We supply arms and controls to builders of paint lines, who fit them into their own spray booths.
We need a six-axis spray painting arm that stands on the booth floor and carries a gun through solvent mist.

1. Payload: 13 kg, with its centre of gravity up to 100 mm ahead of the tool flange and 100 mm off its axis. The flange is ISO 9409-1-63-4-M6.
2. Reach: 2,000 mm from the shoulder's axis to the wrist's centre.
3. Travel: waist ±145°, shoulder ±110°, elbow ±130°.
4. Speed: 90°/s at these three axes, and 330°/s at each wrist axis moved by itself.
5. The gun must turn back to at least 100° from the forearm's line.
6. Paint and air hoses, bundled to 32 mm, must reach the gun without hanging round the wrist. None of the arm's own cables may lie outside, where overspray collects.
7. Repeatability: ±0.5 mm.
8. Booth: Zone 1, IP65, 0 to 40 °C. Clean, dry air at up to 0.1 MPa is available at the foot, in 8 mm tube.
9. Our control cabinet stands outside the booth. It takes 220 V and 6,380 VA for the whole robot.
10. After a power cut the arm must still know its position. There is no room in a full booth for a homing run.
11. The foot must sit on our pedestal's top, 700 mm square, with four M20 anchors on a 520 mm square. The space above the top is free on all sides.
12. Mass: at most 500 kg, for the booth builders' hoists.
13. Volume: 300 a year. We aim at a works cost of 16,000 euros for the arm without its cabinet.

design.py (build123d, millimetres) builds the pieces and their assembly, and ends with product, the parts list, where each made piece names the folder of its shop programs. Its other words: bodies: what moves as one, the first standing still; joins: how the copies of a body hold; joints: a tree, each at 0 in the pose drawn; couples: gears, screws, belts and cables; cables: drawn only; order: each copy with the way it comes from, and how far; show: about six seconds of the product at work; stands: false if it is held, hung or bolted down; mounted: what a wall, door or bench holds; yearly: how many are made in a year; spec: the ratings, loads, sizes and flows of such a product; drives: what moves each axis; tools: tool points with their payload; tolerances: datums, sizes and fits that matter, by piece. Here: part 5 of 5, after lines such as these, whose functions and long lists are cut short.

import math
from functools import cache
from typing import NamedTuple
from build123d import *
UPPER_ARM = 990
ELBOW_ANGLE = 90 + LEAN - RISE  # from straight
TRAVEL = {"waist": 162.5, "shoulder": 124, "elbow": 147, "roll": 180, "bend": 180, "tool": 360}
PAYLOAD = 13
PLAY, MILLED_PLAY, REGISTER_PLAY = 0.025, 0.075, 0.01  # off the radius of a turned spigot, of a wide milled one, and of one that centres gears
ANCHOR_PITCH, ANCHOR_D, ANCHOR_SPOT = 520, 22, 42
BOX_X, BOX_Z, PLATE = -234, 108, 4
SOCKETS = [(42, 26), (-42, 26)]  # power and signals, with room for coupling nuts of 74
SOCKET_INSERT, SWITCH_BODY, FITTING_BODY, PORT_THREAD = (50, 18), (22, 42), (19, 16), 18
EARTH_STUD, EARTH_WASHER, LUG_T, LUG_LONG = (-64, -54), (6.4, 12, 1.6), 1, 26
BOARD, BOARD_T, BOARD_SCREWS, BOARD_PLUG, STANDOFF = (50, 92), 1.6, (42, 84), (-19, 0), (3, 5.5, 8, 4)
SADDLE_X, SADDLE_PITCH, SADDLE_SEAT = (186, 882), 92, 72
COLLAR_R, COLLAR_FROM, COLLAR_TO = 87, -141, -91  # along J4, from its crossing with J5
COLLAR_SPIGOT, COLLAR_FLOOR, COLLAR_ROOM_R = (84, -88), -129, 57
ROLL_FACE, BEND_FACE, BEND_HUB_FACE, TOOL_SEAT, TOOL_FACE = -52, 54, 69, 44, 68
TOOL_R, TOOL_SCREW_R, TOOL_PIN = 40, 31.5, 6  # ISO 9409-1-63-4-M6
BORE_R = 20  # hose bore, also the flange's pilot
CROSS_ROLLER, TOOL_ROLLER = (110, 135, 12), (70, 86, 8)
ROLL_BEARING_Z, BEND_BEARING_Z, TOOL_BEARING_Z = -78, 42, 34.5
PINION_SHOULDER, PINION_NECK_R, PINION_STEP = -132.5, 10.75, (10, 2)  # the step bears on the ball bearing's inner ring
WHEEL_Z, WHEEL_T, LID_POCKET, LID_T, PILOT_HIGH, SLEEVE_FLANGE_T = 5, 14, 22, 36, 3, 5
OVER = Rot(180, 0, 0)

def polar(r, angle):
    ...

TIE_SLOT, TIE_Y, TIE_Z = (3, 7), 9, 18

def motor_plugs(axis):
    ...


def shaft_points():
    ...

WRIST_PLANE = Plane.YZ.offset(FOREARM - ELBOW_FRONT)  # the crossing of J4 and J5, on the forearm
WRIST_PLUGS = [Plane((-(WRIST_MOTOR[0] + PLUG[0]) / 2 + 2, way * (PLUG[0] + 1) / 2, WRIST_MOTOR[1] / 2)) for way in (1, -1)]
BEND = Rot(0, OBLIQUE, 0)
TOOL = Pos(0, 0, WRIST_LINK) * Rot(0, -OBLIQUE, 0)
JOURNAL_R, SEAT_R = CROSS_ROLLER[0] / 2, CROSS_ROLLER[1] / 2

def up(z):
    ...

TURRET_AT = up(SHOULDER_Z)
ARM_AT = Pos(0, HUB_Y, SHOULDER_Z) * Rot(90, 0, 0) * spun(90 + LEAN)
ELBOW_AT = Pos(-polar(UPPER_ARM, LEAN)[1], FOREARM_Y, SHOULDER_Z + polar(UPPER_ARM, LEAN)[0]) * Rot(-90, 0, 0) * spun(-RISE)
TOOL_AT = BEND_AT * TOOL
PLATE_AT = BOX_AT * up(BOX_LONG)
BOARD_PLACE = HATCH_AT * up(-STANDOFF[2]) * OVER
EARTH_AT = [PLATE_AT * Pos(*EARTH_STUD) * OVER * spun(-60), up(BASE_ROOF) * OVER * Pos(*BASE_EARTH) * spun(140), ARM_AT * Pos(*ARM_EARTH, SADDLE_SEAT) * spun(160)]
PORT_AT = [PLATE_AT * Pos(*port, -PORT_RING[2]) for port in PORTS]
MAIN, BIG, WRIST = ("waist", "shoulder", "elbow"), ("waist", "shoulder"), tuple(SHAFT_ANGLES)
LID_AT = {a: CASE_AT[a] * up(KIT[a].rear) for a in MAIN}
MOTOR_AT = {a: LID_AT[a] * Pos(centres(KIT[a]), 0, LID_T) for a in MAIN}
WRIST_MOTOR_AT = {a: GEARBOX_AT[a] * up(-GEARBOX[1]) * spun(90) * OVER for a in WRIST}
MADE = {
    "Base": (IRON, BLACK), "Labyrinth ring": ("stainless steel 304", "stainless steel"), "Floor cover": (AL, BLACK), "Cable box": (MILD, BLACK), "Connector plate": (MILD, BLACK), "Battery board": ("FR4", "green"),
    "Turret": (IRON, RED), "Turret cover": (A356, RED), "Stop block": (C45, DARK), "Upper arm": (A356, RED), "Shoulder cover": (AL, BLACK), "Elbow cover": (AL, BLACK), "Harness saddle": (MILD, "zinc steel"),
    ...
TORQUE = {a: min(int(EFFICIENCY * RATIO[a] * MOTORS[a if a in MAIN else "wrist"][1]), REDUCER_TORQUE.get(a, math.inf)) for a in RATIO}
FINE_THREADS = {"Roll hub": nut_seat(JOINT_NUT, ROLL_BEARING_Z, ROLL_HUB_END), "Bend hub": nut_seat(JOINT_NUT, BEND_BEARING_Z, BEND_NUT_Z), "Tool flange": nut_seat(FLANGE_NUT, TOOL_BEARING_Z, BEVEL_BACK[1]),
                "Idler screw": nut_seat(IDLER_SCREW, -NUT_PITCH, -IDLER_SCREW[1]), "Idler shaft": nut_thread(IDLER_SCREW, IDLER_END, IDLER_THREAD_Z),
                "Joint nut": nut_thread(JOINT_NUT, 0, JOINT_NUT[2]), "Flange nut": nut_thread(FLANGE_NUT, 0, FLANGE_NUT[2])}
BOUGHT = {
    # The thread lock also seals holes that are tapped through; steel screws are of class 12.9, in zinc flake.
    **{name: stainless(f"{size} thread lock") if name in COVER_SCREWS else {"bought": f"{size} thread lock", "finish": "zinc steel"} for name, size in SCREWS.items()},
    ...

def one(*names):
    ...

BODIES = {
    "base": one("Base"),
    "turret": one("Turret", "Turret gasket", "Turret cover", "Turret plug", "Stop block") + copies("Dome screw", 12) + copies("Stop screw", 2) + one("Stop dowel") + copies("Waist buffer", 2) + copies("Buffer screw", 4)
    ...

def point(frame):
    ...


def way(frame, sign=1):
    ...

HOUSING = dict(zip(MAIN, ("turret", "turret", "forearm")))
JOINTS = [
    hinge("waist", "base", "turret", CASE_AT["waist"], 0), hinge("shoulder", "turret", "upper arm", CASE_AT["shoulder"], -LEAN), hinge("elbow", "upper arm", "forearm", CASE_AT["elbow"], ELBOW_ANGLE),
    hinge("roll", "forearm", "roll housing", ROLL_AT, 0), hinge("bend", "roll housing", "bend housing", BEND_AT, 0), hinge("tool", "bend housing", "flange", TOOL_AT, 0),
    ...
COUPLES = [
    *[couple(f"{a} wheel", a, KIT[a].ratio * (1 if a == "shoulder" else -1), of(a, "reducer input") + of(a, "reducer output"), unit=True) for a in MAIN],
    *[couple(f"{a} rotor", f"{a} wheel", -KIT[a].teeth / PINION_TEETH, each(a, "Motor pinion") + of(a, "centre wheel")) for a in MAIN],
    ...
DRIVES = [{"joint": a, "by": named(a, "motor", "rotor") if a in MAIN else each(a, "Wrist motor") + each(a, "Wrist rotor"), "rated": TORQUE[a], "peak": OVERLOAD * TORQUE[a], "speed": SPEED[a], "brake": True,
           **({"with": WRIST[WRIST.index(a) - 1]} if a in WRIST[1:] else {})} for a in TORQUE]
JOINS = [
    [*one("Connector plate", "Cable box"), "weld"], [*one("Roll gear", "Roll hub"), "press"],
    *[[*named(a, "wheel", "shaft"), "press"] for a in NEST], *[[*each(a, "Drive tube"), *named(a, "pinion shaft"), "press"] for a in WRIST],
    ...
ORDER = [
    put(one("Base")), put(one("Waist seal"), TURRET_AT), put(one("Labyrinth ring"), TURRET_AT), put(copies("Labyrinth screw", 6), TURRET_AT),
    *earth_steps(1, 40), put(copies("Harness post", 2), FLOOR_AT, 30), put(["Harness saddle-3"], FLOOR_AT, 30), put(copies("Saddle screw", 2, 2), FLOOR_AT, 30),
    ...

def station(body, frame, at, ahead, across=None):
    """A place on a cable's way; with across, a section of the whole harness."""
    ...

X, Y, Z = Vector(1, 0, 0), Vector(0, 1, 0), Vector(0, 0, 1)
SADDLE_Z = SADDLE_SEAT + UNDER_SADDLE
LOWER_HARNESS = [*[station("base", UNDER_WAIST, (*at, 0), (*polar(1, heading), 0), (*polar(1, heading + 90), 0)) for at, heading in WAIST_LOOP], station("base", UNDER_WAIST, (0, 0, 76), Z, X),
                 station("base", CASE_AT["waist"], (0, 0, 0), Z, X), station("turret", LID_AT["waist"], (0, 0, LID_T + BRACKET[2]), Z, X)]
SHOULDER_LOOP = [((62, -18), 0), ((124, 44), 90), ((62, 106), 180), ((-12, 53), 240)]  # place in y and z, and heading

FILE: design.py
ARM_RUN = [((SADDLE_X[0] + 12, 0, SADDLE_Z), X, 0), ((UPPER_ARM / 2 + 40, 0, SADDLE_Z), X, 0.35), ((SADDLE_X[1], 0, SADDLE_Z - 3), X, 0.75), ((UPPER_ARM - 60, 0, SADDLE_Z - 1), X, 0.78),
           ((UPPER_ARM, 0, 22), -Z, 0.87)]  # place, heading and share of J3's twist

SHOULDER_HARNESS = [*[station("turret", TURRET_AT, (0, *at), (0, *polar(1, heading)), X) for at, heading in SHOULDER_LOOP],
                    station("turret", LID_AT["shoulder"], (0, 0, LID_T + 6), -Z, -X), station("upper arm", ARM_AT, (0, 0, 44), Z, -Y)]
UPPER_HARNESS = [*SHOULDER_HARNESS, station("upper arm", ARM_AT, (62, 0, 108), X, -Y), station("upper arm", ARM_AT, (SADDLE_X[0] - 12, 0, SADDLE_Z), X, -Y),
                 *[station("upper arm", ARM_AT, at, ahead, (-Y).rotate(Axis((0, 0, 0), ahead), share * ELBOW_ANGLE)) for at, ahead, share in ARM_RUN],
                 station("forearm", LID_AT["elbow"], (0, 0, LID_T + TIE_Z), Z, -Y)]
SLOTS = {"waist": [(17.5, -0.5), (18, 9.5)], "shoulder": [(-16.5, -1), (-18, 10)], "elbow": [(8, 8.5), (-10.5, 8)], "roll": [(0.5, -7.5), (6.5, -1)], "bend": [(9.5, -9), (0.5, 2.5)],
         "tool": [(-2.5, 10), (-5.5, -2)], "purge": [(-8.5, -10)], "earth": [(9, 18)]}
POWER_D = {"waist": 12, "shoulder": 13.5, "elbow": 11, "roll": 8, "bend": 8, "tool": 8}  # four cores of 1.5, 2.5, 1 and 0.5 mm2, and the brake's pair
POLES = {"waist": 180, "shoulder": 0, "elbow": 120, "roll": 300, "bend": 240, "tool": 60}  # where each cable leaves its socket, in degrees
# Places and headings, in the turret or the elbow, that lead each power and encoder cable round to its plug
BIGHTS = {"waist": ([((20, -10, -20), (-1, 0, 4)), ((48, 36, 54), (4, 3, 1))], [((24, 10, -58), (1, 0, 4)), ((50, -40, 44), (2, -1, 2))]),
          "shoulder": ([((-20, 32, -26), (0, 2, 1)), ((-20, 72, -10), (0, 3, 2)), ((-50, 106, 36), (-1, 0, 1))], [((-60, 98, -50), (-3, 2, -1))]),
          "elbow": ([((2, -8, 22), (1, -2, 2)), ((-8, -46, 80), (-3, -1, 3))], [((-6, -28, 70), (0, 1, 1))]), "roll": ([((34, 4, 12), (1, 0, 1))], [((6, -2, 4), (1, -1, 2))]),
          "bend": ([((-16, -18, 58), (-1, -3, 1)), ((-42, -82, 12), (1, -1, -4))], [((-38, -106, 50), (0, -3, -4))]),
          "tool": ([((-20, 38, 124), (1, 3, 0)), ((30, 94, -4), (3, -2, -4))], [((60, 74, 66), (-3, 4, 0)), ((-10, 78, 0), (1, -1, -3))])}


def cable(d, finish, *stations):
    return {"d": d, "finish": finish, "through": [[body, point(frame), way(frame)] for body, frame in stations]}


def harness(axis, k):
    return [(body, frame * Pos(*SLOTS[axis][k])) for body, frame in LOWER_HARNESS + UPPER_HARNESS * (axis not in BIG)]


def contact(socket, along, across=0, sign=1):
    return station("base", PLATE_AT * Pos(*SOCKETS[socket]), (along, across, PLATE - SOCKET_INSERT[1]), -Z * sign)


def earth_lug(k):
    return station(("base", "base", "upper arm")[k], EARTH_AT[k], (LUG_LONG, 0, EARTH_WASHER[2] + LUG_T + 1.8), -X)


def motor_cable(axis, k):
    """Power with brake (0), or encoder (1), from its socket to its plug."""
    body, frame, mouth = (HOUSING[axis], MOTOR_AT[axis], motor_plugs(axis)[k]) if axis in MAIN else ("forearm", WRIST_MOTOR_AT[axis], WRIST_PLUGS[k])
    bight = [station(body, TURRET_AT if axis in BIG else ELBOW_AT, *place) for place in BIGHTS[axis][k]]
    return cable((POWER_D[axis], 6)[k], ("orange rubber", "grey rubber")[k], contact(k, *polar((16, 10)[k], POLES[axis])), *harness(axis, k), *bight, (body, frame * mouth.location * OVER))


# Motor power: six drives in the cabinet (220 V, 6.38 kVA) -> power socket -> one orange cable to each motor, whose earth core bonds its link.
# J1, J2 and J3 draw 10, 18 and 9 A (26, 45 and 22 A at the peak) through the nine 60 A poles; each wrist motor draws 3 A (8 A) through 13 A poles.
# Earth: the power socket's earth contact -> one yellow wire each to the cable box, the base and the upper arm; the box's stud also takes the booth's bonding lead.
# Brakes: the cabinet's 24 V supply (4 A) and one relay output for each axis -> twelve 13 A poles of the power socket -> a screened pair in the same orange cable.
# Encoders: each drive's 5 V (0.15 A) and serial input -> signal socket -> one grey cable of four pairs to each motor; the battery board's 3.6 V (0.3 mA) joins them behind the socket, on no pole.
# That back-up stays live without purge, so it is intrinsically safe (Ex ib, 3.9 V and 4 mA a line) and is certified with the encoders' back-up inputs.
# The cell is changed in a gas-free booth, under the purge controller's maintenance bypass, with the encoders on their 5 V.
# Thermal protectors: the fourth pair of each grey cable (24 V, 5 mA) -> signal socket -> that drive's over-temperature input.
# Purge air: inlet -> blue tube -> elbow, and back through the three sleeves to the relief valve, which holds 0.05 bar.
# Purge: flow and pressure switches (8 V, 3 mA) -> two blue leads -> their own socket, 50 from all other poles -> the cabinet's barriers and purge controller.
# Without purge, that controller cuts every pole of the power and signal sockets. The stop button and the safety relay open the drives' contactors and drop the brakes.
BATTERY_LOOP = [((-68, -18, -57), -Y), ((-68, -36, -39), Z), ((-68, -18, -21), Y), ((-65, 10, -33), Y)]  # slack to take the hatch off
CABLES = [
    *[motor_cable(axis, k) for axis in TORQUE for k in (0, 1)],
    cable(8, "blue plastic", station("base", PORT_AT[0], (0, 0, -FITTING_BODY[1]), -Z), *harness("purge", 0), station("forearm", ELBOW_AT, (24, -28, 24), (3, -2, 4))),
    *[cable(4, "blue rubber", station("base", PORT_AT[k], (-5, 4, -SWITCH_BODY[1]), -Z), station("base", PORT_AT[k], (reach, 8, -SWITCH_BODY[1] - deep), X),
            station("base", PORT_AT[3], (0, side, -FITTING_BODY[1]), Z)) for k, reach, deep, side in ((1, 30, 28, 3), (2, 13, 18, -3))],
    cable(5, "black rubber", station("base", BOARD_PLACE, (*BOARD_PLUG, BOARD_T + 7), Z), *[station("base", PLATE_AT, *place) for place in BATTERY_LOOP], contact(1, -19, 4, -1)),
    cable(4, "yellow rubber", contact(0, 0, -4), station("base", PLATE_AT, (10, -6, -40), -X), station("base", PLATE_AT, (-30, -10, -18), Z - 2 * X), earth_lug(0)),
    cable(4, "yellow rubber", contact(0, 4, 2), station("base", up(BOX_Z), (-200, -34, 30), X), station("base", EARTH_AT[1], (LUG_LONG + 22, 0, 12), -X - Z), earth_lug(1)),
    cable(4, "yellow rubber", contact(0, -4, 2), *harness("earth", 0)[:len(LOWER_HARNESS + SHOULDER_HARNESS)], station("upper arm", ARM_AT, (52, -42, 96), X - Y), earth_lug(2)),
]

product = {
    "name": "Six-axis spray painting robot arm", "yearly": 300,
    "pieces": {**{name: {"folder": name.lower().replace(" ", "_"), "material": material, "finish": finish, **({"threads": FINE_THREADS[name]} if name in FINE_THREADS else {})}
                  for name, (material, finish) in MADE.items()}, **BOUGHT},
    "bodies": BODIES, "joins": JOINS, "joints": JOINTS, "couples": COUPLES, "drives": DRIVES, "cables": CABLES, "order": ORDER,
    "tools": [{"on": "Tool flange-1", "at": point(TOOL_AT * up(TOOL_FACE)), "payload_kg": PAYLOAD}],
    "stands": False, "mounted": one("Base"),
    "show": [{"move": {"waist": -40, "shoulder": 55, "elbow": -5, "roll": 90, "bend": -60}, "seconds": 1.4},
             {"move": {"waist": 40, "roll": -90, "bend": -70, "tool": 180}, "seconds": 1.3},
             {"move": {"shoulder": 65, "elbow": 10, "bend": -100}, "seconds": 0.5},
             {"move": {"waist": -40, "roll": 90, "bend": -90, "tool": -180}, "seconds": 1.4},
             {"move": {name: 0 for name in TRAVEL}, "seconds": 1.4}],
    # The mass is the most that the hoists may have to lift, until the arm is weighed. The 6,380 are the cabinet's rated volt-amperes
    "spec": {"grams": 500000, "volts": 220, "watts": 6380, "ip": 65, "celsius": [0, 40], "mates": [["Tool flange-1", f"PCD {2 * TOOL_SCREW_R:g}"], ["Base-1", f"holes {ANCHOR_PITCH}"]],
             "flows": [{"of": "air", "bar": 0.05, "in": point(PORT_AT[0] * up(PORT_THREAD - 2)), "out": point(PORT_AT[1] * up(PORT_THREAD - 2)), "bore": 6}]},
    "tolerances": {
        # The floors of these two bearing seats bring the bevel gears within the reach of their shims.
        "Roll housing": {"general": "ISO 2768-mK", "features": [{"at": point(BEND * Pos(0, SEAT_R, BEND_BEARING_Z + 6)), "size": "H7"},
                                                                {"at": point(BEND * Pos(0, SEAT_R - 2, BEND_BEARING_Z)), "place": 0.05}]},
        "Bend housing": {"general": "ISO 2768-mK", "features": [{"at": point(TOOL * Pos(0, TOOL_ROLLER[1] / 2, TOOL_BEARING_Z + 4)), "size": "H7"},
                                                                {"at": point(TOOL * Pos(0, TOOL_ROLLER[1] / 2 - 1, TOOL_BEARING_Z)), "place": 0.05}]},
        # The pinions' seats and the wrist's spigot are cut in one set-up, and set the spur gears' backlash.
        "Forearm": {"general": "ISO 2768-mK", "features": [{"at": list(WRIST_PLANE.from_local_coords((*p, PINION_SHOULDER - 6))), "size": "H7", "position": 0.04} for p in shaft_points()]
                    + [{"at": list(WRIST_PLANE.from_local_coords((0, COLLAR_SPIGOT[0] - REGISTER_PLAY, COLLAR_TO + 1.5))), "size": "h7"}]},
        "Wrist base": {"general": "ISO 2768-mK", "features": [{"at": [0, SEAT_R, ROLL_BEARING_Z + 6], "size": "H7"}, {"at": [0, COLLAR_SPIGOT[0], COLLAR_TO + 1.5], "size": "H6"}]},
        "Tool flange": {"general": "ISO 2768-mK", "features": [{"at": [0, BORE_R, TOOL_FACE - 6], "size": "H7"}]},
    },
}
